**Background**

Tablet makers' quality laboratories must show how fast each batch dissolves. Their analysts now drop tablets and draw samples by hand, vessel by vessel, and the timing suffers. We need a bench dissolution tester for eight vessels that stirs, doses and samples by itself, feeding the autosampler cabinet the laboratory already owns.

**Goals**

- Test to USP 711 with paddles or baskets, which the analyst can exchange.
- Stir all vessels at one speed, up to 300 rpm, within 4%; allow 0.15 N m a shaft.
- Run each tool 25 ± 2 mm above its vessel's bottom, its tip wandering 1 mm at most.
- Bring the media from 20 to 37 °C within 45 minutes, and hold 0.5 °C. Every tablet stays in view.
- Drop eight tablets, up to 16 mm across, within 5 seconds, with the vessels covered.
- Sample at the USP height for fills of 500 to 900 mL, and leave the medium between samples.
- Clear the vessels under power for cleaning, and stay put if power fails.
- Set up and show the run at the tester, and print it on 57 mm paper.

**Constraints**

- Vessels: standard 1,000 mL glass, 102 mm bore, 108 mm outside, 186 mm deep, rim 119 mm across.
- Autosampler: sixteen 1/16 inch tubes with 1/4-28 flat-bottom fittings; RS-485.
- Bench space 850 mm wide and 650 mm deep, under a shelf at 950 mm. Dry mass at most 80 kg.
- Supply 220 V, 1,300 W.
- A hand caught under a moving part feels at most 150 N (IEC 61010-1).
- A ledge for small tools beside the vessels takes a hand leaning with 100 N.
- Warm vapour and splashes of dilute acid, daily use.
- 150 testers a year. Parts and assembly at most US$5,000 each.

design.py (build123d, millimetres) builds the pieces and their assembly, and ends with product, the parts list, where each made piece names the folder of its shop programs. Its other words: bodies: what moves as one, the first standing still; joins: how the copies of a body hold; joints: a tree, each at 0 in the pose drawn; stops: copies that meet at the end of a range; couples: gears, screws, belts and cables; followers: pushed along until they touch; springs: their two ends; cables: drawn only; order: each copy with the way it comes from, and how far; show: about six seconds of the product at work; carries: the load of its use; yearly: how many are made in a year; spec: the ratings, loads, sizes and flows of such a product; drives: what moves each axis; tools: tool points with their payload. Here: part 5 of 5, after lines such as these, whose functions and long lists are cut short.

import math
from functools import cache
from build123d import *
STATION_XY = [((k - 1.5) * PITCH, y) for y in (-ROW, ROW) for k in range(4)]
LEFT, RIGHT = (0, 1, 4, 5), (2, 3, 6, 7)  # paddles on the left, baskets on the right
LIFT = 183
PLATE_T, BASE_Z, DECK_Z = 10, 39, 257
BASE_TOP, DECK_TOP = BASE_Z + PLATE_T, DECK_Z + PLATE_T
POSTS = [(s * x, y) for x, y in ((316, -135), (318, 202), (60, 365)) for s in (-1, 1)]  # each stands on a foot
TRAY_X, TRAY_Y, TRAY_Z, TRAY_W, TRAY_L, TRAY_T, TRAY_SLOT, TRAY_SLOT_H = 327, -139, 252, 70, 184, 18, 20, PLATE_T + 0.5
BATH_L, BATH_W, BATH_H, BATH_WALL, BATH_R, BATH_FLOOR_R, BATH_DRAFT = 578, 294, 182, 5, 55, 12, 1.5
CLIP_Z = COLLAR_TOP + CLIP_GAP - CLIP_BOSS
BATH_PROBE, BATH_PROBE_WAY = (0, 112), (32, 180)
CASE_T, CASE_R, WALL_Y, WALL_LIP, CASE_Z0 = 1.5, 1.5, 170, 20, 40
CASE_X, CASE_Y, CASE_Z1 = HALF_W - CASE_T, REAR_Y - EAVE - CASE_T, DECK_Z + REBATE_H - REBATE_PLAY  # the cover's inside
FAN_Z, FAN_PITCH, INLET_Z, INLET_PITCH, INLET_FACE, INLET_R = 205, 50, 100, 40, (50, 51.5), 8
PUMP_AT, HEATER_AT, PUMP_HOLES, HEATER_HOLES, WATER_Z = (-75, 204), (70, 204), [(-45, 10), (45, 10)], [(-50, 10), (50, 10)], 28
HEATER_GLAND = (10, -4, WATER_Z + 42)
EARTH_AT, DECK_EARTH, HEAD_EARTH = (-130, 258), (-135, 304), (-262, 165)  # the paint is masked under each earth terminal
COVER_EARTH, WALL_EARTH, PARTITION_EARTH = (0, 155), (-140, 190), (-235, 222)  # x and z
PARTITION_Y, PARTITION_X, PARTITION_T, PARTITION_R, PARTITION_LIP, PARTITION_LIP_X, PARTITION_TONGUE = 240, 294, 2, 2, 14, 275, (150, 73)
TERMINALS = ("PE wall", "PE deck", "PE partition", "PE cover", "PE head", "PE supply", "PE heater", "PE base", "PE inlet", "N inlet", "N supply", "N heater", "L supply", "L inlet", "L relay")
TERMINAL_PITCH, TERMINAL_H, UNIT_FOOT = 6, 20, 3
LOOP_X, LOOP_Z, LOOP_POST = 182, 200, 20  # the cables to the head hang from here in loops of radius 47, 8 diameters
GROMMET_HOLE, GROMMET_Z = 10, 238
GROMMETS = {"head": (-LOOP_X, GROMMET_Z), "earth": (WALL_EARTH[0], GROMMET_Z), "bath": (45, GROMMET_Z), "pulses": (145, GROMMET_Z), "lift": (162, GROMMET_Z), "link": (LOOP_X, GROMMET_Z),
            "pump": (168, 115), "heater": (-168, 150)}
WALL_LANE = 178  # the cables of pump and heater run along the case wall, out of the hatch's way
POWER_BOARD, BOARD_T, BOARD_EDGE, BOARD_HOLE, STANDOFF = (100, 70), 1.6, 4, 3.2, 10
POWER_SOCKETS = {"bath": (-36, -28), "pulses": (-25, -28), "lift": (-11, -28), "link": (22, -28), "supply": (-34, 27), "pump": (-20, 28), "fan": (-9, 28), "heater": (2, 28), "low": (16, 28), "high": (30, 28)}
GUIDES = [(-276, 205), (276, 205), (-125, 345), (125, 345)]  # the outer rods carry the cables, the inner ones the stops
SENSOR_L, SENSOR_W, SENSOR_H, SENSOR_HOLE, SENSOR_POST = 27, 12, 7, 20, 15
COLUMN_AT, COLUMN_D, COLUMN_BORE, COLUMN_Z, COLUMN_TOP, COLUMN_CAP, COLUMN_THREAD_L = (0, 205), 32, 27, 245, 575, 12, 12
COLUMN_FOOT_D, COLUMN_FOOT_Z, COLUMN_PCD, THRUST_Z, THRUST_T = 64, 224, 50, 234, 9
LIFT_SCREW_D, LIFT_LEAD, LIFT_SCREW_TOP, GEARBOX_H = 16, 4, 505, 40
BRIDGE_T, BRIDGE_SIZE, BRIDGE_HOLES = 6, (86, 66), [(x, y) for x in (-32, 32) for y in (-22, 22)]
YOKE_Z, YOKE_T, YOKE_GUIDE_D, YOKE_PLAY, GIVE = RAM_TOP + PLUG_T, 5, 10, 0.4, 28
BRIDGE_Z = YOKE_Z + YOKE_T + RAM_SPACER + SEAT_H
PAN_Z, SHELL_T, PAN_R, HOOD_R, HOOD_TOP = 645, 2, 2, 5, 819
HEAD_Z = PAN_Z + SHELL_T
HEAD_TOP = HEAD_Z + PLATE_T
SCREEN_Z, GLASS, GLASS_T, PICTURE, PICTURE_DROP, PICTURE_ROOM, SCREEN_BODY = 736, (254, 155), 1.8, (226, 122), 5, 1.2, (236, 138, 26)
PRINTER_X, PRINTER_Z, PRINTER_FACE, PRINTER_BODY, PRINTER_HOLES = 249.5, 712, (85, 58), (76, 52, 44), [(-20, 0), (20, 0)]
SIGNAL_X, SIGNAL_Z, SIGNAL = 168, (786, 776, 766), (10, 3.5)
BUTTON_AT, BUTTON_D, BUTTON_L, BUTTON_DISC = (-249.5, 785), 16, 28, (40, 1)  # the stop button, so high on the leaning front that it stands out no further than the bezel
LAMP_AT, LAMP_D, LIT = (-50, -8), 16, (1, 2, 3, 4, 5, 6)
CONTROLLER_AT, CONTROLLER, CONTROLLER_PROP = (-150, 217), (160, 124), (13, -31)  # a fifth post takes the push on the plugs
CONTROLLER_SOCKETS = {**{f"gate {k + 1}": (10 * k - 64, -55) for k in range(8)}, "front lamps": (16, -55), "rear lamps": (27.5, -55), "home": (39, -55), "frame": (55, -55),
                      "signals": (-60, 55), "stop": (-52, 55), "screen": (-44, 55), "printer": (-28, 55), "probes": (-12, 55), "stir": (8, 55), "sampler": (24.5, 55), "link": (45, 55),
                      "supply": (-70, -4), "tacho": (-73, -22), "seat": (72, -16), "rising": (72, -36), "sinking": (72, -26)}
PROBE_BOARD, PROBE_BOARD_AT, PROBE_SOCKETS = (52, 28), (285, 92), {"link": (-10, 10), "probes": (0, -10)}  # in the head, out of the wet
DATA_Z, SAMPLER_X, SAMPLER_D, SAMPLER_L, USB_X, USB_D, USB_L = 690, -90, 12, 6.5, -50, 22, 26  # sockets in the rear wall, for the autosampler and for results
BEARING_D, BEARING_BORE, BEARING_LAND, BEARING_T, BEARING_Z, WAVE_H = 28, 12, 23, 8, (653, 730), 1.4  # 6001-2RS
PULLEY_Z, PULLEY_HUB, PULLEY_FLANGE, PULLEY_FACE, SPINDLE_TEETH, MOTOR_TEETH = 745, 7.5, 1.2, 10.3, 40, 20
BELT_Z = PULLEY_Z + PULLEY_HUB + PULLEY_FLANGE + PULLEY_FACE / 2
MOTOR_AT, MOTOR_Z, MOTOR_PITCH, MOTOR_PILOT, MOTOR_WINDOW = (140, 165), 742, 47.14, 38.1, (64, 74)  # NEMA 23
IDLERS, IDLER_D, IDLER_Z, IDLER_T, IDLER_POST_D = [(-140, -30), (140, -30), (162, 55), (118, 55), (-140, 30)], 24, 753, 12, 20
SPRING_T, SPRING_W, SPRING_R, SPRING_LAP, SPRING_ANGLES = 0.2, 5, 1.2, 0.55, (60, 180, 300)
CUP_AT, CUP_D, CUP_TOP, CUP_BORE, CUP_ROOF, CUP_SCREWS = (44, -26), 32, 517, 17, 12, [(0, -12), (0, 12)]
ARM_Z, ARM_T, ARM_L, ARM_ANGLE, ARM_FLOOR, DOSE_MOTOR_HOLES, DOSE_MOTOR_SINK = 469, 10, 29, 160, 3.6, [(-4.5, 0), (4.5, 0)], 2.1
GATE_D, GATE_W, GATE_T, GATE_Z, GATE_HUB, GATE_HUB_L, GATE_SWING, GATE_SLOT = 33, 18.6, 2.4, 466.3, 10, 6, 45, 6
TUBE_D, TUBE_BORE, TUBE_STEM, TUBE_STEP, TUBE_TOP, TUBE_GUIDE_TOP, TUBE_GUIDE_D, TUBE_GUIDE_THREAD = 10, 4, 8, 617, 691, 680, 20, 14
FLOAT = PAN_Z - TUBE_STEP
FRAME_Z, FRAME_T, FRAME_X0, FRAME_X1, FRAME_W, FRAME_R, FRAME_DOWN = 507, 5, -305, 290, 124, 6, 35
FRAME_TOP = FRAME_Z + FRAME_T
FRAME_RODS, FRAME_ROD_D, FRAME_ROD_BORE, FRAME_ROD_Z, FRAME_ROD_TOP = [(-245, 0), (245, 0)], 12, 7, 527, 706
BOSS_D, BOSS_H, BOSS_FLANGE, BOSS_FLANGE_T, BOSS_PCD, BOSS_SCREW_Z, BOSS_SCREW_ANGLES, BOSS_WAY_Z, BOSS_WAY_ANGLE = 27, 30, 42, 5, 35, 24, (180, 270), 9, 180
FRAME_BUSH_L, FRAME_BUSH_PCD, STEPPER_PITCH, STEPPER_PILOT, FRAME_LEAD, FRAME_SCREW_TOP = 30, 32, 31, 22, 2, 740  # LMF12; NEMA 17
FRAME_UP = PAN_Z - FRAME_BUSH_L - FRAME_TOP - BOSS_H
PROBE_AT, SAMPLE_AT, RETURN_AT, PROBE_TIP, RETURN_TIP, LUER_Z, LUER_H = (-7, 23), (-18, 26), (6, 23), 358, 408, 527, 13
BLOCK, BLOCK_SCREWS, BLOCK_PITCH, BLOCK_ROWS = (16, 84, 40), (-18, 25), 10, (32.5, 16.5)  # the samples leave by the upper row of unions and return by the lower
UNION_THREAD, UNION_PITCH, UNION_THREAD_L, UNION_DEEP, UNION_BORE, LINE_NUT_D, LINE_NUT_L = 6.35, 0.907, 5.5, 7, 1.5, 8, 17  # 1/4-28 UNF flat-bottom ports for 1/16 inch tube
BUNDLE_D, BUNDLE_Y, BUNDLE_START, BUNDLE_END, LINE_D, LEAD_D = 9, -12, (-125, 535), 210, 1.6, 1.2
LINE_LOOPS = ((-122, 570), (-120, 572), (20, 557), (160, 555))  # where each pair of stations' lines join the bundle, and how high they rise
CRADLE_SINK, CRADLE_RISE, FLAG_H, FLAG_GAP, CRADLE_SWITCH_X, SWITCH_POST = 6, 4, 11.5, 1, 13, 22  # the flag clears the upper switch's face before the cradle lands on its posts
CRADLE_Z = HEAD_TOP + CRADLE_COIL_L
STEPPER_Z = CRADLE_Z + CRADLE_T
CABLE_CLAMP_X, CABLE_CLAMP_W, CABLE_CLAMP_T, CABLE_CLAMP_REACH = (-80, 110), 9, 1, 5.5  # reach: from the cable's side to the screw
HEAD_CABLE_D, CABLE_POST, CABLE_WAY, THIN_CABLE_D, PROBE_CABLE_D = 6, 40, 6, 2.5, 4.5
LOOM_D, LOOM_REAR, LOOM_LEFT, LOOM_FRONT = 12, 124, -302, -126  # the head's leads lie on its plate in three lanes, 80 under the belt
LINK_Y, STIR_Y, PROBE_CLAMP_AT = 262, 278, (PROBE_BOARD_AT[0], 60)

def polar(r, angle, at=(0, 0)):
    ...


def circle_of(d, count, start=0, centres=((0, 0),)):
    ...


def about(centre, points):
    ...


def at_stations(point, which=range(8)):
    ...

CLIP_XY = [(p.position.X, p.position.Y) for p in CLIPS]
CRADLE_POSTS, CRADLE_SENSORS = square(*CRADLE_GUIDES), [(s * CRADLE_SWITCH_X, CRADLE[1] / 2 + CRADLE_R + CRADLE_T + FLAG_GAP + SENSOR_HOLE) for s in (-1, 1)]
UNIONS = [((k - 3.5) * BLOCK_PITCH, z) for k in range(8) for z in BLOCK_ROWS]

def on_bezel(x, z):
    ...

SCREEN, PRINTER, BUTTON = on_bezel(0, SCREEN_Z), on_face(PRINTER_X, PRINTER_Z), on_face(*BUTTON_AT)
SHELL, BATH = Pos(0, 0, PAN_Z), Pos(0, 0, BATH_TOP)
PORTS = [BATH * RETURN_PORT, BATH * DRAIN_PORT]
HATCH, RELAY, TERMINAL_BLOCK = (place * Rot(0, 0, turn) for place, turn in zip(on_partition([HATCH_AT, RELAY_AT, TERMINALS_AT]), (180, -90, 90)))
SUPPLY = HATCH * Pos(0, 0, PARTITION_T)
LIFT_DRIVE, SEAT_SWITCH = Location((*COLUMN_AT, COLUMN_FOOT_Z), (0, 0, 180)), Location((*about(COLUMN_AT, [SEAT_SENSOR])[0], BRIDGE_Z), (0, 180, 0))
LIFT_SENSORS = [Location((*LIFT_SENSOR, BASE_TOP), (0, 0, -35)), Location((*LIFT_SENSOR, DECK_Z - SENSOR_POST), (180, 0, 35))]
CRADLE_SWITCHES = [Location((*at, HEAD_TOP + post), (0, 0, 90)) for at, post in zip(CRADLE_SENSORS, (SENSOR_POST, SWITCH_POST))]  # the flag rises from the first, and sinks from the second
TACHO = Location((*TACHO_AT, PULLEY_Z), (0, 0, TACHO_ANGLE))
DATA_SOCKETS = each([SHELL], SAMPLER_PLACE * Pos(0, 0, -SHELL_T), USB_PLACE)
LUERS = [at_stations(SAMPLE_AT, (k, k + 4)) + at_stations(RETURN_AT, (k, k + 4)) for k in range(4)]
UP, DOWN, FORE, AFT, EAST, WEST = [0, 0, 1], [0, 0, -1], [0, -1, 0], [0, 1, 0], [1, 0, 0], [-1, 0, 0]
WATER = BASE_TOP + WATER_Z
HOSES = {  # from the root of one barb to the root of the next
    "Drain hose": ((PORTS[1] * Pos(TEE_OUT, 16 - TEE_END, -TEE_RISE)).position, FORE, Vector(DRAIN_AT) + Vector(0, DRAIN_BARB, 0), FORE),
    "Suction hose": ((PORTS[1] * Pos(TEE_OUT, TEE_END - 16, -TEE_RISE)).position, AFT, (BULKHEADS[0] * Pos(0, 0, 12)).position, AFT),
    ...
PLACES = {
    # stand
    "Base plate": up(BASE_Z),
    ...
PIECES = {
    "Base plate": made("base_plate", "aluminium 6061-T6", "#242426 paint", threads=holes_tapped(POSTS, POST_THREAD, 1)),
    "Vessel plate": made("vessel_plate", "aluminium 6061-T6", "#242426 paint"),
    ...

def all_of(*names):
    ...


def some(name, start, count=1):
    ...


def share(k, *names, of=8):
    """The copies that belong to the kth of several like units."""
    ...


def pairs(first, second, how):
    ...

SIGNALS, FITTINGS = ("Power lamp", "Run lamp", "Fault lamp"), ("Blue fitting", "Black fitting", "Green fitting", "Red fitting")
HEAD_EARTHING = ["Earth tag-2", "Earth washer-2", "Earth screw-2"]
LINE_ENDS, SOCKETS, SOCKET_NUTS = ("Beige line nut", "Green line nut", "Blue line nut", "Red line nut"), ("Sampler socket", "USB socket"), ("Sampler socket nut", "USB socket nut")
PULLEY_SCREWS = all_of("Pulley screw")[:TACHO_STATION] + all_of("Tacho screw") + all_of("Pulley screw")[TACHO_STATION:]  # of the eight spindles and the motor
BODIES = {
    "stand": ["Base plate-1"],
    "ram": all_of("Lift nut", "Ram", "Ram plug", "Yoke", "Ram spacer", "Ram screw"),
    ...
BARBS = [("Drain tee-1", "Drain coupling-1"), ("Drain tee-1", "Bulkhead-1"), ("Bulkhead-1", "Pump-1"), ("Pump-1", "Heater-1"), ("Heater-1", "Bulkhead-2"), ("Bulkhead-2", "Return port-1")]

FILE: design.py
JOINS = [
    *pairs(all_of("Bath washer"), all_of("Bath nut"), "press"), *pairs(all_of("Grommet"), "Partition-1", "snap"), *pairs(all_of("Partition nut", "Large partition nut"), "Partition-1", "press"),
    *pairs(all_of("Wall nut"), "Case wall-1", "press"), *pairs(all_of("Pan nut"), "Head pan-1", "press"), *pairs(all_of("Lip nut"), "Hood-1", "press"),
    *[[f"{hose}-1", barb, "press"] for hose, barbs in zip(HOSES, BARBS) for barb in barbs], *pairs(all_of("Hose clip"), [f"{hose}-1" for hose in HOSES for _ in range(2)], "crimp"),
    *pairs(all_of("Bush circlip"), all_of("Guide sleeve"), "snap"), *pairs(all_of("Housing circlip"), all_of("Spindle housing"), "snap"), ["Lift circlip-1", "Lift screw-1", "snap"],
    *pairs(all_of("Boss bush", "Cable bush", "Frame rod bush", "Rod grommet"), ["Frame boss-2", "Vessel plate-1", "Frame rod-2", "Guide rod-1", "Guide rod-2"], "press"), *pairs(all_of("V-ring"), all_of("Spindle"), "press"),
    *pairs(all_of("Bearing inner"), 2 * all_of("Spindle"), "press"), ["Thrust washer-1", "Lift screw-1", "press"],
    *pairs(all_of("Vessel"), "Vessel plate-1", "rests"), *pairs(all_of("Collar"), all_of("Vessel"), "rests"), ["Thrust race-1", "Column foot-1", "rests"],
    *pairs(all_of(*SIGNALS), "Bezel-1", "glue"), *pairs(all_of("Screen pad", "Printer pad"), "Hood-1", "glue"),
    *pairs(all_of("Paddle blade", "Basket hub"), all_of("Paddle stub", "Basket stub"), "weld"),  # TIG, polished afterwards
    *pairs(all_of("Basket spring"), [basket for basket in all_of("Basket") for _ in SPRING_ANGLES], "snap"),
]


def joint(name, kind, on, at, **more):
    return {"name": name, "type": kind, "on": on, "moves": more.pop("moves", name), "at": list(at), "axis": UP, **more}


JOINTS = [
    joint("lift", "slide", "stand", (*COLUMN_AT, HEAD_Z), moves="ram", range=[-LIFT, 0]),
    joint("relief", "slide", "ram", (*COLUMN_AT, YOKE_Z), moves="head", range=[0, GIVE], after={"lift": -LIFT}),
    joint("lift screw", "hinge", "stand", (*COLUMN_AT, THRUST_Z)),
    joint("stir", "hinge", "head", (*MOTOR_AT, BELT_Z), moves="stir rotor"),
    joint("frame relief", "slide", "head", (0, 0, CRADLE_Z), moves="frame drive", range=[-CRADLE_SINK, CRADLE_RISE]),
    joint("sampling", "slide", "frame drive", (0, 0, FRAME_TOP), moves="probe frame", range=[-FRAME_DOWN, FRAME_UP]),
    joint("frame rotor", "hinge", "frame drive", (0, 0, STEPPER_Z + 20)),
    *[joint(f"spindle {k + 1}", "hinge", "head", (*p, BEARING_Z[0])) for k, p in enumerate(STATION_XY)],
    *[joint(f"idler {k + 1}", "hinge", "head", (*p, BELT_Z)) for k, p in enumerate(IDLERS)],
    *[joint(f"cover {k + 1}", "slide", "head", (*p, HEAD_TOP), range=[0, FLOAT]) for k, p in enumerate(at_stations(CUP_AT))],
    *[joint(f"gate {k + 1}", "hinge", f"cover {k + 1}", (*p, GATE_Z), range=[0, GATE_SWING]) for k, p in enumerate(at_stations(CUP_AT))],
    *[joint(f"clip {k + 1}", "hinge", "stand", (*p, CLIP_Z), holds_by=[f"Clip washer-{k + 1}", f"Clip-{k + 1}"]) for k, p in enumerate(CLIP_XY)],
]

STOPS = [
    {"joint": "lift", "at": 0, "between": ["Rod stop-1", "Guide sleeve-3"]}, {"joint": "lift", "at": -LIFT, "between": ["Rod stop-1", "Base plate-1"]},
    {"joint": "relief", "at": 0, "between": ["Bridge-1", "Ram screw-1"]}, {"joint": "relief", "at": GIVE, "between": ["Bridge pillar-1", "Yoke-1"]},
    {"joint": "frame relief", "at": -CRADLE_SINK, "between": ["Cradle-1", "Cradle post-1"]}, {"joint": "frame relief", "at": CRADLE_RISE, "between": ["Cradle-1", "Cradle screw-1"]},
    {"joint": "sampling", "at": -FRAME_DOWN, "between": ["Stop collar-1", "Head plate-1"]}, {"joint": "sampling", "at": FRAME_UP, "between": ["Frame boss-1", "Frame bush-1"]},
    *[{"joint": f"cover {k}", "at": at, "between": [f"{name}-{k}", f"Tube guide-{k}"]} for k in range(1, 9) for at, name in ((0, "Tube nut"), (FLOAT, "Dosing tube"))],
    *[{"joint": f"gate {k}", "at": at, "between": [f"Gate-{k}", f"Cup screw-{2 * k}"]} for k in range(1, 9) for at in (0, GATE_SWING)],
]

COUPLES = [
    {"follows": "lift screw", "drive": "lift", "ratio": -360 / LIFT_LEAD, "between": ["Lift screw-1", "Lift nut-1"], "unit": True},
    {"follows": "frame rotor", "drive": "sampling", "ratio": -360 / FRAME_LEAD, "between": ["Frame rotor-1", "Frame screw-1"], "unit": True},
    *[{"follows": f"spindle {k}", "drive": "stir", "between": [f"Spindle pulley-{k}", "Motor pulley-1"], "belt": "Belt-1"} for k in range(1, 9)],
    *[{"follows": f"idler {k + 1}", "drive": "stir", "between": [f"Idler rim-{k + 1}", "Motor pulley-1"], "belt": "Belt-1", "crossed": True} for k in range(len(IDLERS))],
]

DRIVES = [
    {"joint": "lift", "by": ["Lift motor-1", "Lift motor shaft-1"], "rated": 750, "peak": 1100, "speed": 15},  # the driver limits at 3 A, 2 N m; on Tr16x4 at 35% that gives the peak. The screw locks itself
    {"joint": "stir", "by": ["Stir motor-1", "Stir motor shaft-1"], "rated": 0.63, "peak": 1.9, "speed": 3600},  # 2:1 to the spindles: 300 rpm, 0.15 N m each
    {"joint": "sampling", "by": ["Frame motor-1", "Frame rotor-1"], "rated": 100, "peak": 200, "speed": 15},
    *[{"joint": f"gate {k}", "by": [f"Dose motor-{k}", f"Dose motor shaft-{k}"], "rated": 0.06, "peak": 0.06, "speed": 125} for k in range(1, 9)],  # behind 120 ohms a motor stalls at 60 mA, within the rating of its gears
]


def put(copies, way=None, travel=40):
    return {"put": all_of(copies) if isinstance(copies, str) else copies, **({"from": way, "travel": travel} if way else {})}


def axis_of(place, sign=1):
    return [round(sign * v, 6) + 0.0 for v in Plane(place).z_dir]


def along(copies, travel=30, sign=1):
    """Steps that bring each copy in along its own axis."""
    ways = {}
    for copy in all_of(copies) if isinstance(copies, str) else copies:
        name, _, number = copy.rpartition("-")
        ways.setdefault(tuple(axis_of(PLACES[name][int(number) - 1], sign)), []).append(copy)
    return [put(names, list(way), travel) for way, names in ways.items()]


def group(name, steps, way, travel):
    return [{"group": name, "steps": steps}, put([f"@{name}"], way, travel)]


def cartridge(k):
    """The bearings are pressed on by their inner rings before the spindle goes into its housing."""
    low, high = (some("Bearing outer", n) + some("Bearing inner", n) for n in (k, k + 8))
    return group(f"cartridge {k + 1}", [put(some("Spindle", k)), put(low, DOWN, 50), put(high, UP, 50)], UP, 130)


def lift_screw():
    """The thrust bearing is separable: the screw is pressed into its shaft washer alone, on a soft hollow anvil, and then set on the balls."""
    return group("lift screw", [put("Thrust washer"), put(all_of("Lift screw", "Lift nut"), UP)], UP, 60)


def dosing_unit(k):
    return group(f"dosing unit {k + 1}", [
        put(share(k, "Dosing arm")), put(share(k, "Dose motor", "Dose motor shaft"), UP), *along(share(k, "Dose motor screw")), put(share(k, "Dosing cup"), UP), *along(share(k, "Cup screw")),
        put(share(k, "Gate"), DOWN), *along(share(k, "Gate screw")), put(share(k, "Chute"), DOWN), *along(share(k, "Chute screw")), put(share(k, "Dosing tube"), UP),
        put(share(k, "Cover"), DOWN), put(share(k, "Drop tube"), DOWN), *along(share(k, "Lock screw"))], DOWN, 360)


def tool(k):
    if k in LEFT:
        return group(f"paddle {k + 1}", [put(share(LEFT.index(k), "Paddle stub", of=4)), put(share(LEFT.index(k), "Paddle blade", of=4), DOWN)], DOWN, 50)
    n = RIGHT.index(k)
    return group(f"basket {k + 1}", [put(share(n, "Basket stub", of=4)), put(share(n, "Basket hub", of=4), DOWN), *along(share(n, "Basket spring", of=4)), *along(share(n, "Spring screw", of=4)), put(share(n, "Basket", of=4), DOWN)], DOWN, 50)


def earth_stud(k):
    return [step for copy in (all_of("Earth stud", "Deck stud")[k - 1], f"Earth tag-{k + 2}", f"Earth nut-{k}") for step in along([copy])]


def loop_clamp(k, side):
    """Closed round its cable outside, and brought in through the hatch's window."""
    steps = [put(some("Loop post", k)), *along(some("Head cable clamp", k)), *along(some("Cable clamp screw", k + 2))]
    return [{"group": f"loop clamp {k + 1}", "steps": steps}, {"put": [f"@loop clamp {k + 1}"], "path": [[0, -8, 0], [0, 0, -60], [-52 * side, 0, 0], [0, 85, 0], [260 * side, 0, 0]]}]


def hose_up(k, hose):
    """The hose is led through the stand with its clips on it, and pushed over both barbs."""
    return [{"put": [copy], "in_place": "threaded"} for copy in [f"{hose}-1", *some("Hose clip", 2 * k, 2)]]


def through_deck(name, first, station):
    """Into the bath through a vessel's hole."""
    start = PLACES[name][0].position + Vector(first)
    return {"put": all_of(name), "path": [first, [round(STATION_XY[station][0] - start.X), round(STATION_XY[station][1] - start.Y), 0], [0, 0, 200]]}


BATH_STEPS = [
    *group("bath", [put("Bath"), put("Bath nut", DOWN, 20), put("Bath washer", UP, 10)], FORE, 360), *along("Bath screw"), *along(["Port gasket-1"]), *along("Return port"),
    through_deck("Port nut", [30 * v for v in axis_of(PORTS[0], -1)], 3), *group("drain", [put("Drain tee"), put(["Port gasket-2"], UP)], WEST, 100), through_deck("Drain screw", [0, 0, 30], 0), put("Bath probe", UP, 130)]
PARTITION_STEPS = [
    put("Partition"), *along(all_of("Partition nut", "Large partition nut"), 10), *along("Grommet", 10), *earth_stud(3), *along(all_of("Relay", "Terminal block")),
    *along(some("Unit screw", 4, 2) + all_of("Terminal screw")), *along(some("Standoff", 0, 4)), *along("Power board"), *along(some("Board screw", 0, 4))]
HATCH_STEPS = [
    *loop_clamp(0, -1), *loop_clamp(1, 1), *along("Loop nut", 10), {"group": "hatch", "steps": [put("Hatch"), *along("Supply"), *along("Supply washer"), *along("Supply screw")]},
    {"put": ["@hatch"], "path": [[0, 45, 0], [500, 0, 0]]}, *along("Hatch screw", 15)]
DECK_STEPS = [
    put("Vessel plate"), put("Guide sleeve", DOWN, 200), *along("Sleeve screw"), put(some("Ball bush", 0, 4), DOWN, 100), put("Bush circlip", DOWN, 60), put(some("Ball bush", 4, 4), UP, 60), put("Wiper", UP), put("Sleeve cap", UP),
    *along("Cap screw", 10), put("Column foot", DOWN), *along("Column screw"), put("Thrust race", UP, 50), *lift_screw(), put("Lift circlip", DOWN),
    put(all_of("Lift motor", "Lift motor shaft"), DOWN), *along("Gearbox screw", 60), put("Ram", UP), put("Column", UP, 570), put("Column cap", UP, 250), put("Ram plug", UP), *along(["Long standoff-1"]), *along(["Limit switch-2"]), *along(["Switch screw-2"]),
    *earth_stud(4), *along("Cable bush")]
FRAME_STEPS = [
    put("Frame plate"), put("Frame boss", UP), *along("Boss screw"), *along("Boss bush", 10), put("Cable clamp", UP), *along(some("Cable clamp screw", 0, 2)),
    put("Frame rod", UP), *along("Frame rod bush"), *along("Rod screw", 10), put("Probe", DOWN), put(all_of("Sample cannula", "Return cannula"), UP, 170), put(all_of(*FITTINGS), UP),
    *group("junction", [put("Junction block"), *along(all_of(*LINE_ENDS), 15)], EAST, 50), *along("Block screw")]
HEAD_STEPS = [
    put("Head plate"), put("Spindle housing", UP), *along("Housing screw"), *[step for k in range(8) for step in cartridge(k)],
    put("Wave washer", UP), put("Housing circlip", UP), put("V-ring", DOWN), put("Spindle pulley", UP), *along(PULLEY_SCREWS[:8], 15),
    put(all_of("Tube guide", "Vessel lamp", "Idler stud", "Motor pillar", "Bridge pillar", "Tacho pillar"), UP), *along("Idler stud screw"), put(all_of("Idler hub", "Idler rim"), UP), *along("Idler screw"),
    *group("stirring motor", [put(all_of("Stir motor", "Stir motor shaft")), put("Motor pulley", UP), *along(PULLEY_SCREWS[8:]), put("Motor plate", UP), *along("Motor screw", 100)], UP, 130), *along("Motor plate screw"),
    {"put": ["Belt-1"], "in_place": "threaded"},  # endless: laid round the pulleys from above, then tensioned by the motor's slots
    put(all_of("Cradle post", "Switch post") + ["Long standoff-2"], UP), put("Cradle spring", UP),
    *group("frame drive", [put(all_of("Frame motor", "Frame rotor", "Frame screw")), put("Cradle", DOWN, 190), *along("Stepper screw")], UP, 190), *along("Cradle screw"), *[put([copy], UP) for copy in HEAD_EARTHING],
    put(all_of("Cable post", "Loom clamp"), UP), put(some("Head cable clamp", 2, 3) + all_of("Probe cable clamp"), UP), *along("Loom screw"),
    *along(some("Standoff", 4, 9)), put(all_of("Controller board", "Probe board"), UP), *along(some("Board screw", 4, 9)),
    put(["Limit switch-3", *all_of("Cradle switch", "Tacho")], UP), *along(["Switch screw-3", *some("Switch screw", 4, 3)]),
    *group("pan", [put("Head pan"), *along("Pan nut")], DOWN, 330), *along("Pan screw"), *along("Sampler socket", 20, -1), *along("USB socket", 35), *along(all_of(*SOCKET_NUTS)),
    put("Guide rod", DOWN), put("Rod nut", UP), put("Rod bush", DOWN), put("Rod grommet", UP), put("Frame bush", DOWN), *along("Frame bush screw"),
    *group("probe frame", FRAME_STEPS, DOWN, 470), put("Frame nut", DOWN), put("Stop collar", UP), *along("Collar screw", 10),
    put("Coupling", DOWN), *along([c for k in range(8) for c in share(k, "Coupling screw")[:2]], 12), *[step for k in range(8) for step in dosing_unit(k)], put("Tube nut", UP),
    put("Shaft", DOWN, 330), *along([c for k in range(8) for c in share(k, "Coupling screw")[2:]], 12), *[step for k in range(8) for step in tool(k)]]
HOOD_STEPS = [
    put("Hood"), *along("Lip nut", 8), put("Bezel", FORE, 80), *along("Bezel screw", 12), *along(all_of(*SIGNALS)), *along("Stop disc"), *along("Stop button", 40), *along("Stop nut"), *along(all_of("Screen", "Screen picture")), *along("Printer", 60),
    *along(all_of("Screen pad", "Printer pad"), 10), *along(all_of("Screen clamp", "Printer clamp"), 60, -1), *along("Clamp screw")]
ORDER = [
    put("Base plate"), put("Post", UP),
    *[step for k in range(len(POSTS)) for step in group(f"foot {k + 1}", [put(share(k, "Foot", "Foot pad", of=len(POSTS))), put(some("Foot nut", k), UP)], DOWN, 40)],
    *group("case wall", [put("Case wall"), *along("Wall nut", 10), put("Bulkhead", AFT), *along("Bulkhead nut"), *earth_stud(2)], UP, 230), *along("Wall screw"),
    put(all_of("Pump", "Heater") + ["Earth tag-1", "Limit switch-1"], UP), *along(["Earth washer-1"]), *along(some("Unit screw", 0, 4) + ["Earth screw-1", "Switch screw-1"]),
    *[step for k, hose in enumerate(HOSES) if k in (2, 3, 4) for step in hose_up(k, hose)], *group("partition", PARTITION_STEPS, UP, 230), *along("Partition screw"),
    *group("inlet", [put("Inlet bracket"), *along("Inlet"), *along("Inlet screw"), *along("Inlet nut")], AFT, 60), *along("Bracket screw"),
    *group("deck", DECK_STEPS, UP, 210), *along(all_of("Post screw", "Deck screw")), *BATH_STEPS, *[step for k, hose in enumerate(HOSES) if k in (0, 1, 5) for step in hose_up(k, hose)], put("Drain coupling", FORE),
    put("Side tray", EAST), {"put": all_of("Tray screw"), "path": [[0, 0, -20], [90, 0, 0]]},
    put("Vessel", UP, 200), put("Collar", UP), put("Clip spacer", UP), put("Clip washer", UP), put("Clip", UP), *along("Clip screw"),
    *group("head", HEAD_STEPS, UP, 560), put("Yoke", UP), put(all_of("Ram spacer", "Relief spring"), UP), *along("Ram screw", 40),
    *group("bridge", [put("Bridge"), *along("Seat switch"), *along(["Switch screw-4"])], UP, 40), *along("Bridge screw"), {"put": all_of("Rod stop"), "path": [[0, 0, -80], [0, 80, 0]]},
    *HATCH_STEPS, *group("hood", HOOD_STEPS, UP, 190), *along("Hood screw", 15),
    *group("case cover", [put("Case cover"), *along("Fan"), *along("Fan screw", 40), *along("Fan nut"), *earth_stud(1)], AFT, 240), *along("Case screw", 15)]


def run(body, d, *corners):
    """Straight stretches of a cable on one body, joined by bends of four diameters."""
    corners = [Vector(c) for c in corners]
    ways = [(b - a).normalized() for a, b in zip(corners, corners[1:])]
    points = [(corners[0], ways[0])]
    for corner, arriving, leaving in zip(corners[1:], ways, ways[1:]):
        back = 4 * d * math.tan(math.radians(arriving.get_angle(leaving) / 2))
        points += [(corner - back * arriving, arriving), (corner + back * leaving, leaving)]
    return [[body, [round(v, 2) for v in at], [round(v, 3) + 0.0 for v in way]] for at, way in points + [(corners[-1], ways[-1])]]


def cable(d, finish, *runs):
    """Between two runs the cable hangs free."""
    return {"d": d, "finish": finish, "through": [point for body, *corners in runs for point in run(body, d, *corners)]}


def wires(lead, *colours):
    """Single wires of half the lead's diameter, side by side along its way."""
    shifts = [(k - (len(colours) - 1) / 2) * lead["d"] / 2 for k in range(len(colours))]
    return [{"d": lead["d"] / 2, "finish": f"{colour} plastic", "through": [[body, [round(x + aside, 2), round(y + aside, 2), z], way] for body, (x, y, z), way in lead["through"]]}
            for colour, aside in zip(colours, shifts)]


def rising(at, z):
    """The first stretch of a lead that leaves a terminal upward."""
    return [tuple(at), (at[0], at[1], z)]


def falling(at, z):
    return rising(at, z)[::-1]


def outward(place, y, *at):
    """The first stretch of a lead that leaves a terminal on the partition, as far back as y."""
    x, start, z = spot(place, *at)
    return [(x, start, z), (x, y, z)]


def power_socket(name, y):
    return outward(PLACES["Power board"][0], y, *POWER_SOCKETS[name], BOARD_T)


def terminal(name, y):
    return outward(TERMINAL_BLOCK, y, TERMINAL_PITCH * (TERMINALS.index(name) - (len(TERMINALS) - 1) / 2), 0, TERMINAL_H - 3)


def supply_terminal(k, y):
    return outward(SUPPLY, y, 100, 36 - 11 * k, 16)


def relay_terminal(u, v, y):
    return outward(RELAY, y, 21 * u, 15 * v, 23)


def grommet(name, *ys):
    return [(GROMMETS[name][0], y, GROMMETS[name][1]) for y in ys]


def mains(name, y, *corners):
    """A wire from its own way of the terminal block."""
    return cable(2.8, {"L": BROWN, "N": BLUE, "PE": EARTH}[name.split()[0]], ("stand", *terminal(name, y), *corners))


def to_tag(k):
    return [spot(PLACES["Earth tag"][k], 0, reach, 2) for reach in (32, 16)]


def head_socket(name, z):
    return rising((*about(CONTROLLER_AT, [CONTROLLER_SOCKETS[name]])[0], HEAD_TOP + STANDOFF + BOARD_T), z)


def flat(z, *points):
    return [(x, y, z) for x, y in points]


def spot(place, *at):
    return tuple((place * Pos(*at)).position)


def to_inlet(x, z):
    return [(x, y, INLET_Z + z) for y in (CASE_Y - 50, CASE_Y - 24)]


def switch_lead(place):
    return [spot(place, SENSOR_L - SENSOR_HOLE + reach, 0, SENSOR_H / 2) for reach in (0, 14)]


def to_head(name, side):
    """Through the partition, and down past the clamp from which its loop hangs."""
    y = PARTITION_Y - LOOP_POST - CABLE_CLAMP_T - HEAD_CABLE_D / 2
    return [*grommet(name, 288, y), (side * LOOP_X, y, LOOP_Z - CABLE_CLAMP_W / 2)]


def rear_lane(name, side, u, v):
    """From a socket down into the loom, heading left (-1) or right; u and v are the lead's place in the loom."""
    start = head_socket(name, 700)
    return [*start, (start[0][0], LOOM_REAR + u, 700), (start[0][0] + 40 * side, LOOM_REAR + u, LOOM_Z + v)]


def round_left(u, v):
    return flat(LOOM_Z + v, (LOOM_LEFT + u, LOOM_REAR + u), (LOOM_LEFT + u, LOOM_FRONT + u))


def front_lane(name, u, v):
    return rear_lane(name, -1, u, v) + round_left(u, v)


def up_from_loom(name, x, y, z, u, v):
    """From a socket to the height z beside a station; the nearest stations are reached straight from the board."""
    if y > 0 and x < -100:
        return head_socket(name, z)
    way = rear_lane(name, 1, u, v) if y > 0 else front_lane(name, u, v)
    return way + rising((x, *way[-1][1:]), z)


def gate_lead(k):
    (x, y), z = at_stations(CUP_AT)[k], TUBE_TOP + FLOAT + 10
    way = up_from_loom(f"gate {k + 1}", x, y, z, 2.1 * (k % 4) - 3.15, 0)
    return cable(2, BLACK, ("head", *way[:-1], (way[-1][0], way[-1][1] + 2 * (y < 0), z), (x, y + math.copysign(12, y), z)), (f"cover {k + 1}", (x, y, TUBE_TOP), (x, y, ARM_Z + ARM_FLOOR + 25)))


def lamp_lead(k):
    (x, y), z = at_stations(LAMP_AT, LIT)[k], 690
    return cable(2, BLACK, ("head", *up_from_loom("rear lamps" if y > 0 else "front lamps", x, y, z, 3 * (k % 3) - 3, 2), *falling((x, y, PAN_Z + 20), z)))


def to_hood(way, y):
    """Past the first clamp of the front lane it lies loose on the plate, long enough for the hood to be lifted off."""
    return way + [(-205, *way[-1][1:]), (-170, y, HEAD_TOP + 2)]


def to_screen(way, y, x):
    back = -GLASS_T - SCREEN_BODY[2]
    return [*to_hood(way, y), (x + 85, y, HEAD_TOP + 2), *flat(695, (x + 85, -134), (x + 40, -134)), *[spot(SHELL * SCREEN, x, -56, back - out) for out in (18, 0)]]


def signal_lead(k):
    behind, end = (spot(SHELL * on_bezel(SIGNAL_X, SIGNAL_Z[k]), 0, 0, -13 - back) for back in (16, 0))
    return cable(2, BLACK, ("head", *to_hood(front_lane("signals", 2.1 * k - 2.1, 4), behind[1]), (*behind[:2], HEAD_TOP + 2), behind, end))


def cradle_lead(name, switch):
    x, y, z = switch_lead(switch)[0]
    return cable(3, BLACK, ("head", *head_socket(name, 700), (x, LOOM_REAR, 700), (x, y + 30, z), (x, y, z)))


def probe_socket(name, z):
    return rising(spot(PLACES["Probe board"][0], *PROBE_SOCKETS[name], BOARD_T), z)


def on_frame(d, finish, *points):
    """A line that curves through points, with its heading at each."""
    return {"d": d, "finish": finish, "through": [["probe frame", [round(v, 2) for v in p], [round(v, 3) + 0.0 for v in way]] for p, way in points]}


def to_union(y, z):
    """A line that leaves the end of the bundle and passes the boss."""
    angle = math.degrees(math.atan2(z - BLOCK_ROWS[1] - 4, y))
    lane = math.copysign(BOSS_D / 2 + 3 + 0.4 * (abs(y) - BLOCK_PITCH / 2), y)
    start = (BUNDLE_END, *polar(3.4, angle, (0, WAY_Z)))
    return on_frame(LINE_D, PTFE, (start, EAST), ((FRAME_RODS[1][0], lane, FRAME_Z + z), EAST), ((FRAME_X1 - LINE_NUT_L, y, FRAME_Z + z), EAST))


def up_the_rod(u, v):
    """A probe's lead, from the end of the bundle to the sleeve that takes all eight on."""
    x = FRAME_RODS[1][0] - v
    return cable(LEAD_D, PTFE, ("probe frame", (BUNDLE_END, u, WAY_Z + v), (x, u, WAY_Z + v), (x, u, FRAME_ROD_TOP - 20)))


def into_bundle(d, finish, at, z, x, top):
    """A line that loops from a station over to the bundle."""
    start, end = Vector(*at, z), Vector(x, BUNDLE_Y, BUNDLE_START[1] - 3 if x < BUNDLE_START[0] + 10 else FRAME_TOP + BUNDLE_D)
    across = Vector(end.X - start.X, end.Y - start.Y, 0)
    return on_frame(d, finish, (start, UP), (start + 0.45 * across + Vector(0, 0, top - z), across.normalized()), (end, (across.normalized() + Vector(0, 0, -1.5)).normalized()))


BLACK, GREY, BROWN, BLUE, EARTH, PTFE = "black rubber", "grey plastic", "brown plastic", "blue plastic", "#9ab92c plastic", "#f1e2e0 plastic"
CLAMPED_Z, LOOM_Z = HEAD_TOP + CABLE_POST + CABLE_CLAMP_T + HEAD_CABLE_D / 2, HEAD_TOP + CABLE_CLAMP_T + LOOM_D / 2
PROBE_CLAMP_Z, HEATER_TOP = CLAMPED_Z + (PROBE_CABLE_D - HEAD_CABLE_D) / 2, spot(PLACES["Heater"][0], *HEATER_GLAND)
CAN_END, BUNDLE_Z, WAY_Z = spot(LIFT_DRIVE, -132, 6, -GEARBOX_H / 2), FRAME_TOP + BUNDLE_D / 2 + CABLE_CLAMP_T, FRAME_TOP + BOSS_WAY_Z

# Rails
#   220 V, 6 A: inlet with switch, filter and 10 A fuse -> terminal block, one wire a way -> supply, and solid state relay -> heater 1100 W behind its thermostat, thermal fuse and flow switch; 1.5 mm2.
#     Only the heater's sheathed cable passes the partition. Earth to the base plate, vessel plate, partition, case wall, case cover, supply and heater, and as a third core to the head plate.
#   24 V, 8.8 A: supply -> power board (5 A fuse), and up the left guide rod to the controller board (5 A fuse); 1 mm2. Both cables in the rods are of chain grade. Stirring is blocked while the lift runs, and the heater pauses while the lift or the printer runs.
#     The mains switch cuts every drive. So does the stop button: its closed contact feeds the coils of two relays, one on the controller board for stirring, frame and gates,
#     and one on the power board, through the link, for the lift. A broken lead does the same, and after a stop nothing moves until it is started again at the screen.
#   12 V, 2 A: converter on the controller board, for the gate motors. 5 V, 2 A: a converter on each of these two boards, for logic. 2.5 V: a reference beside each converter for the Pt1000 bridges.
# Power board, worked from the controller through the link cable in the right guide rod
#   lift motor: DRV8871, limited to 3 A; its pulse encoder and the two limit switches: inputs of the link. The screw locks itself, so there is no brake.
#   In hardware, the seat switch blocks the way down and the upper switch the way up; a broken lead does the same. The lower switch trips some millimetres before the stop, and the rest is counted in pulses.
#   Lift, heater and pump are off until the controller's latch pulses arrive, and go off within 0.2 s when these end.
#   pump 0.85 A: MOSFET; heater relay: transistor; fan: straight on 24 V; bath probe: two cores of its own in the link, which carry no other current, to a bridge on the controller board.
# Controller board
#   stirring motor 2.8 A: 24 V, step and direction to the driver and encoder on its back, whose alarm comes back; tacho: an input, which times each turn of a spindle beyond the belt.
#     Screen and printer give this measured speed; 4% off, a missing pulse or the alarm light the fault lamp and void the run.
#   frame motor 1.2 A: A4988; its home switch: an input. In hardware, each cradle switch blocks the steps one way, as does a broken lead; both are inputs too. Seat switch: an input, and on down the link.
#   eight gate motors: four L293D and 120 ohms each, which limit them to 60 mA; each lead goes down its dosing tube. They start one after another, and an INA219 reads their rail:
#     a gate that reaches its stop draws 15 mA for 0.4 s and then 60; one that jams, slips or has lost its lead does not, and voids its vessel.
#   vessel lamps: a MOSFET for each colour; signal lamps: shift register; screen and printer: 24 V and serial line.
#   probe board: 5 V and I2C; the eight Pt1000 leads run in the bundle with the sample lines, and up the right frame rod.
#   autosampler: RS-485 at the head's rear wall, which tells it when the doses drop and the cannulas are down; results leave by the USB socket beside it, from the screen's computer.
CABLES = [
    *[mains(f"{pole} inlet", 295, *to_inlet(x, z)) for pole, x, z in (("L", -7, -8), ("N", 7, -8), ("PE", 0, 8))],
    *[mains(f"{pole} supply", 280 - 3 * k, *supply_terminal(k, 280 - 3 * k)[::-1]) for k, pole in enumerate(("L", "N", "PE"))],
    mains("L relay", 280, *relay_terminal(-1, -1, 280)[::-1]),
    cable(HEAD_CABLE_D, BLACK, ("stand", *rising(HEATER_TOP, GROMMETS["heater"][1]), (HEATER_TOP[0] - 45, WALL_LANE, GROMMETS["heater"][1]), *grommet("heater", WALL_LANE, 256))),
    cable(2.8, BROWN, ("stand", *relay_terminal(-1, 1, 286), *grommet("heater", 286, 256))), *[mains(f"{pole} heater", 271, *grommet("heater", 271, 256)) for pole in ("N", "PE")],
    mains("PE base", 286, *to_tag(0)), mains("PE partition", 274, (PARTITION_EARTH[0], 274, PARTITION_EARTH[1] - 32), *to_tag(4)), mains("PE wall", 274, *grommet("earth", 274, WALL_Y + CASE_T + 2), to_tag(3)[1]),
    mains("PE deck", 280, *to_tag(5)), mains("PE head", 288, *supply_terminal(7, 288)[::-1]),
    cable(2.8, EARTH, ("head", *to_tag(1)[::-1], (HEAD_EARTH[0], GUIDES[0][1], 702), *head_socket("supply", 702)[::-1])),  # third core, from the end of the head cable's sheath
    mains("PE cover", 300, (-80, 310, 60), (-42, 340, 60), (-42, 340, 200), *to_tag(2)),  # this wire and the fan's lead hang in loops, so that the cover draws back 120
    cable(3, BLACK, ("stand", *power_socket("fan", 296), (80, 310, 80), (42, 340, 80), (42, 340, 150), *falling((20, CASE_Y - 12, FAN_Z - 30), 150))),
    cable(5, BLACK, ("stand", *supply_terminal(4, 300), *power_socket("supply", 300)[::-1])),
    cable(HEAD_CABLE_D, BLACK, ("stand", *supply_terminal(7, 288), *to_head("head", -1)), ("head", (*GUIDES[0], DECK_Z), (*GUIDES[0], 702), *head_socket("supply", 702)[::-1])),
    cable(HEAD_CABLE_D, GREY, ("stand", *power_socket("link", 288), *to_head("link", 1)), ("head", (*GUIDES[1], DECK_Z), *flat(CLAMPED_Z, GUIDES[1], (200, LINK_Y), (-60, LINK_Y)), *head_socket("link", CLAMPED_Z)[::-1])),
    *[cable(d, BLACK, ("stand", *flat(CAN_END[2] + up_by, CAN_END[:2], (GROMMETS[name][0], CAN_END[1])), *grommet(name, 222, y), *power_socket(name, y)[::-1])) for name, d, up_by, y in (("lift", 5, -5, 280), ("pulses", 3, 5, 275))],
    cable(4, BLACK, ("stand", *flat(WATER, (PUMP_AT[0] + 36, PUMP_AT[1]), (PUMP_AT[0] + 54, PUMP_AT[1])), (PUMP_AT[0] + 54, WALL_LANE, GROMMETS["pump"][1]), *grommet("pump", WALL_LANE, 276), *power_socket("pump", 276)[::-1])),
    cable(3, BLACK, ("stand", *power_socket("heater", 282), (120, 282, 248), (-200, 282, 248), *relay_terminal(1, 0, 282)[::-1])),
    *[cable(3, BLACK, ("stand", *switch_lead(place), (*switch_lead(place)[1][:2], z), *power_socket(name, 278)[::-1])) for place, name, z in zip(LIFT_SENSORS, ("low", "high"), (100, 150))],
    cable(THIN_CABLE_D, BLACK, ("stand", *rising((*BATH_PROBE, DECK_TOP + 23), 301), (*BATH_PROBE_WAY, 301), (*BATH_PROBE_WAY, GROMMET_Z), *grommet("bath", 225, 270), (120, 270, GROMMET_Z), *power_socket("bath", 270)[::-1])),
    cable(HEAD_CABLE_D, BLACK, ("head", *head_socket("stir", CLAMPED_Z), *flat(CLAMPED_Z, (-100, STIR_Y), (MOTOR_AT[0], STIR_Y)), *flat(663, (MOTOR_AT[0], 235), (MOTOR_AT[0], MOTOR_AT[1] + 28.2)))),
    cable(3, BLACK, ("head", *head_socket("tacho", PULLEY_Z + SENSOR_H / 2), *switch_lead(TACHO)[::-1])),
    cable(4, BLACK, ("head", *rear_lane("frame", 1, -2, -3), *flat(LOOM_Z - 3, (3, LOOM_REAR - 2), (3, LOOM_REAR - 22))), ("frame drive", *flat(STEPPER_Z + 32, (3, 32), (3, 21.15)))),
    *map(cradle_lead, ("rising", "sinking"), CRADLE_SWITCHES),
    *wires(cable(2, BLACK, ("head", *front_lane("stop", 0, 3), *rising((-190, LOOM_FRONT, LOOM_Z + 3), 730), *[spot(PLACES["Stop button"][0], 0, 0, -BUTTON_L - out) for out in (20, 0)])),
           "red", "black"),  # long enough to draw its plug with the hood raised by 50
    cable(3, BLACK, ("head", *front_lane("home", 0, -1.5)[:-1], *flat(HEAD_TOP + SENSOR_H / 2, (LOOM_LEFT, 30), (LOOM_LEFT, 0)), switch_lead(PLACES["Limit switch"][2])[0])),
    cable(3, BLACK, ("head", *head_socket("seat", BRIDGE_Z - SENSOR_H / 2), *switch_lead(SEAT_SWITCH)[::-1])),
    *[wire for lead in [*map(gate_lead, range(8)), *map(signal_lead, range(len(SIGNAL_Z)))] for wire in wires(lead, "red", "black")],
    *[wire for lead in map(lamp_lead, range(len(LIT))) for wire in wires(lead, "red", "black", "white")],
    cable(4, BLACK, ("head", *to_screen(front_lane("screen", -2, -3), -145, 100))),

    cable(4, BLACK, ("head", *to_screen([*[spot(DATA_SOCKETS[1], 0, 0, -USB_L - out) for out in (0, 25)], *flat(LOOM_Z, (USB_X, 295), (USB_X, LOOM_REAR + 3.5)), *round_left(3.5, 0)], -137, 40))),
    cable(4, BLACK, ("head", *head_socket("sampler", DATA_Z), *[spot(DATA_SOCKETS[0], 0, 0, -SAMPLER_L - out) for out in (25, 0)])),
    cable(4, BLACK, ("head", *to_hood(front_lane("printer", 2, -3), -141), *flat(HEAD_TOP + 2, (215, -141), (260, -122), (306, -122)), *[spot(SHELL * PRINTER, PRINTER_BODY[0] / 2 + out, -21, -30) for out in (18.5, 0)])),
    cable(THIN_CABLE_D, BLACK, ("head", *rear_lane("probes", 1, 2, -3), (255, LOOM_REAR + 2, LOOM_Z - 3), (probe_socket("link", 690)[1][0], LOOM_REAR + 2, 690), *probe_socket("link", 690)[::-1])),
    cable(PROBE_CABLE_D, BLACK, ("head", *probe_socket("probes", PROBE_CLAMP_Z), *rising((PROBE_CLAMP_AT[0], PROBE_CLAMP_AT[1] - 28, PROBE_CLAMP_Z), 722)), ("probe frame", *rising((*FRAME_RODS[1], FRAME_ROD_TOP), FRAME_ROD_TOP - 20))),
    cable(BUNDLE_D, BLACK, ("probe frame", (BUNDLE_START[0], BUNDLE_Y, BUNDLE_START[1]), *flat(BUNDLE_Z, (BUNDLE_START[0] + 20, BUNDLE_Y), (170, BUNDLE_Y)), *flat(WAY_Z, (BUNDLE_END - 10, 0), (BUNDLE_END, 0)))),
    *[to_union(*at) for at in UNIONS], *[up_the_rod(*at) for at in [(0, 0), *circle_of(2.8, 7)]],
    *[into_bundle(LINE_D, PTFE, at, LUER_Z + LUER_H, x, top - 4 * n) for (x, top), places in zip(LINE_LOOPS, LUERS) for n, at in enumerate(places)],
    *[into_bundle(LEAD_D, PTFE, at, FRAME_TOP + 3, LINE_LOOPS[k % 4][0], 542) for k, at in enumerate(at_stations(PROBE_AT))],
]

GATES = [f"gate {k}" for k in range(1, 9)]

product = {
    "name": "Eight-vessel dissolution tester",
    "yearly": 150,
    "pieces": PIECES,
    "bodies": BODIES,
    "joins": JOINS,
    "joints": JOINTS,
    "stops": STOPS,
    "couples": COUPLES,
    "followers": [{"joint": f"cover {k}", "between": [f"Cover-{k}", f"Collar-{k}"], "toward": -1} for k in range(1, 9)],
    "springs": [{"copy": f"Relief spring-{k + 1}", "from": ["ram", [*at, YOKE_Z + YOKE_T]], "to": ["head", [*at, BRIDGE_Z]]} for k, at in enumerate(about(COLUMN_AT, BRIDGE_HOLES))]
               + [{"copy": f"Cradle spring-{k + 1}", "from": ["head", [*at, HEAD_TOP]], "to": ["frame drive", [*at, CRADLE_Z]]} for k, at in enumerate(CRADLE_POSTS)],
    "drives": DRIVES,
    "tools": [{"on": "Frame plate-1", "at": [0, 0, PROBE_TIP], "payload_kg": 0.2}],  # filled sample lines and tip filters
    "carries": [{"on": ["Bath-1"], "newtons": 250}],  # water to the highest fill line
    "cables": CABLES,
    "order": ORDER,
    "show": [
        {"move": {"sampling": FRAME_UP - 10}, "seconds": 0.6},
        {"move": {"lift": -LIFT}, "seconds": 1.4},
        {"move": {gate: GATE_SWING for gate in GATES}, "seconds": 0.5},
        {"move": {"stir": 1440, **{gate: 0 for gate in GATES}}, "seconds": 1.2, "steady": True},
        {"move": {"stir": 2880, "sampling": -FRAME_DOWN}, "seconds": 1.2, "steady": True},
        {"move": {"lift": 0, "sampling": 0}, "seconds": 1.4},
    ],
    "spec": {"size": [None, 565, None], "grams": 65000, "volts": 220, "watts": 1300, "hot": {"Heater-1": 55},  # its body, with the bath at 45
             "loads": [{"on": "Side tray-1", "newtons": 100, "way": DOWN, "at": [TRAY_X + TRAY_W, TRAY_Y + TRAY_L / 2, TRAY_Z + TRAY_T]}],  # a hand leaning on it
             "flows": [{"of": "water", "bar": 0.3, "in": list(spot(PORTS[1], 0, 0, -BATH_WALL)), "out": list(spot(PORTS[0], 0, 0, -14)), "bore": 6}]},
}
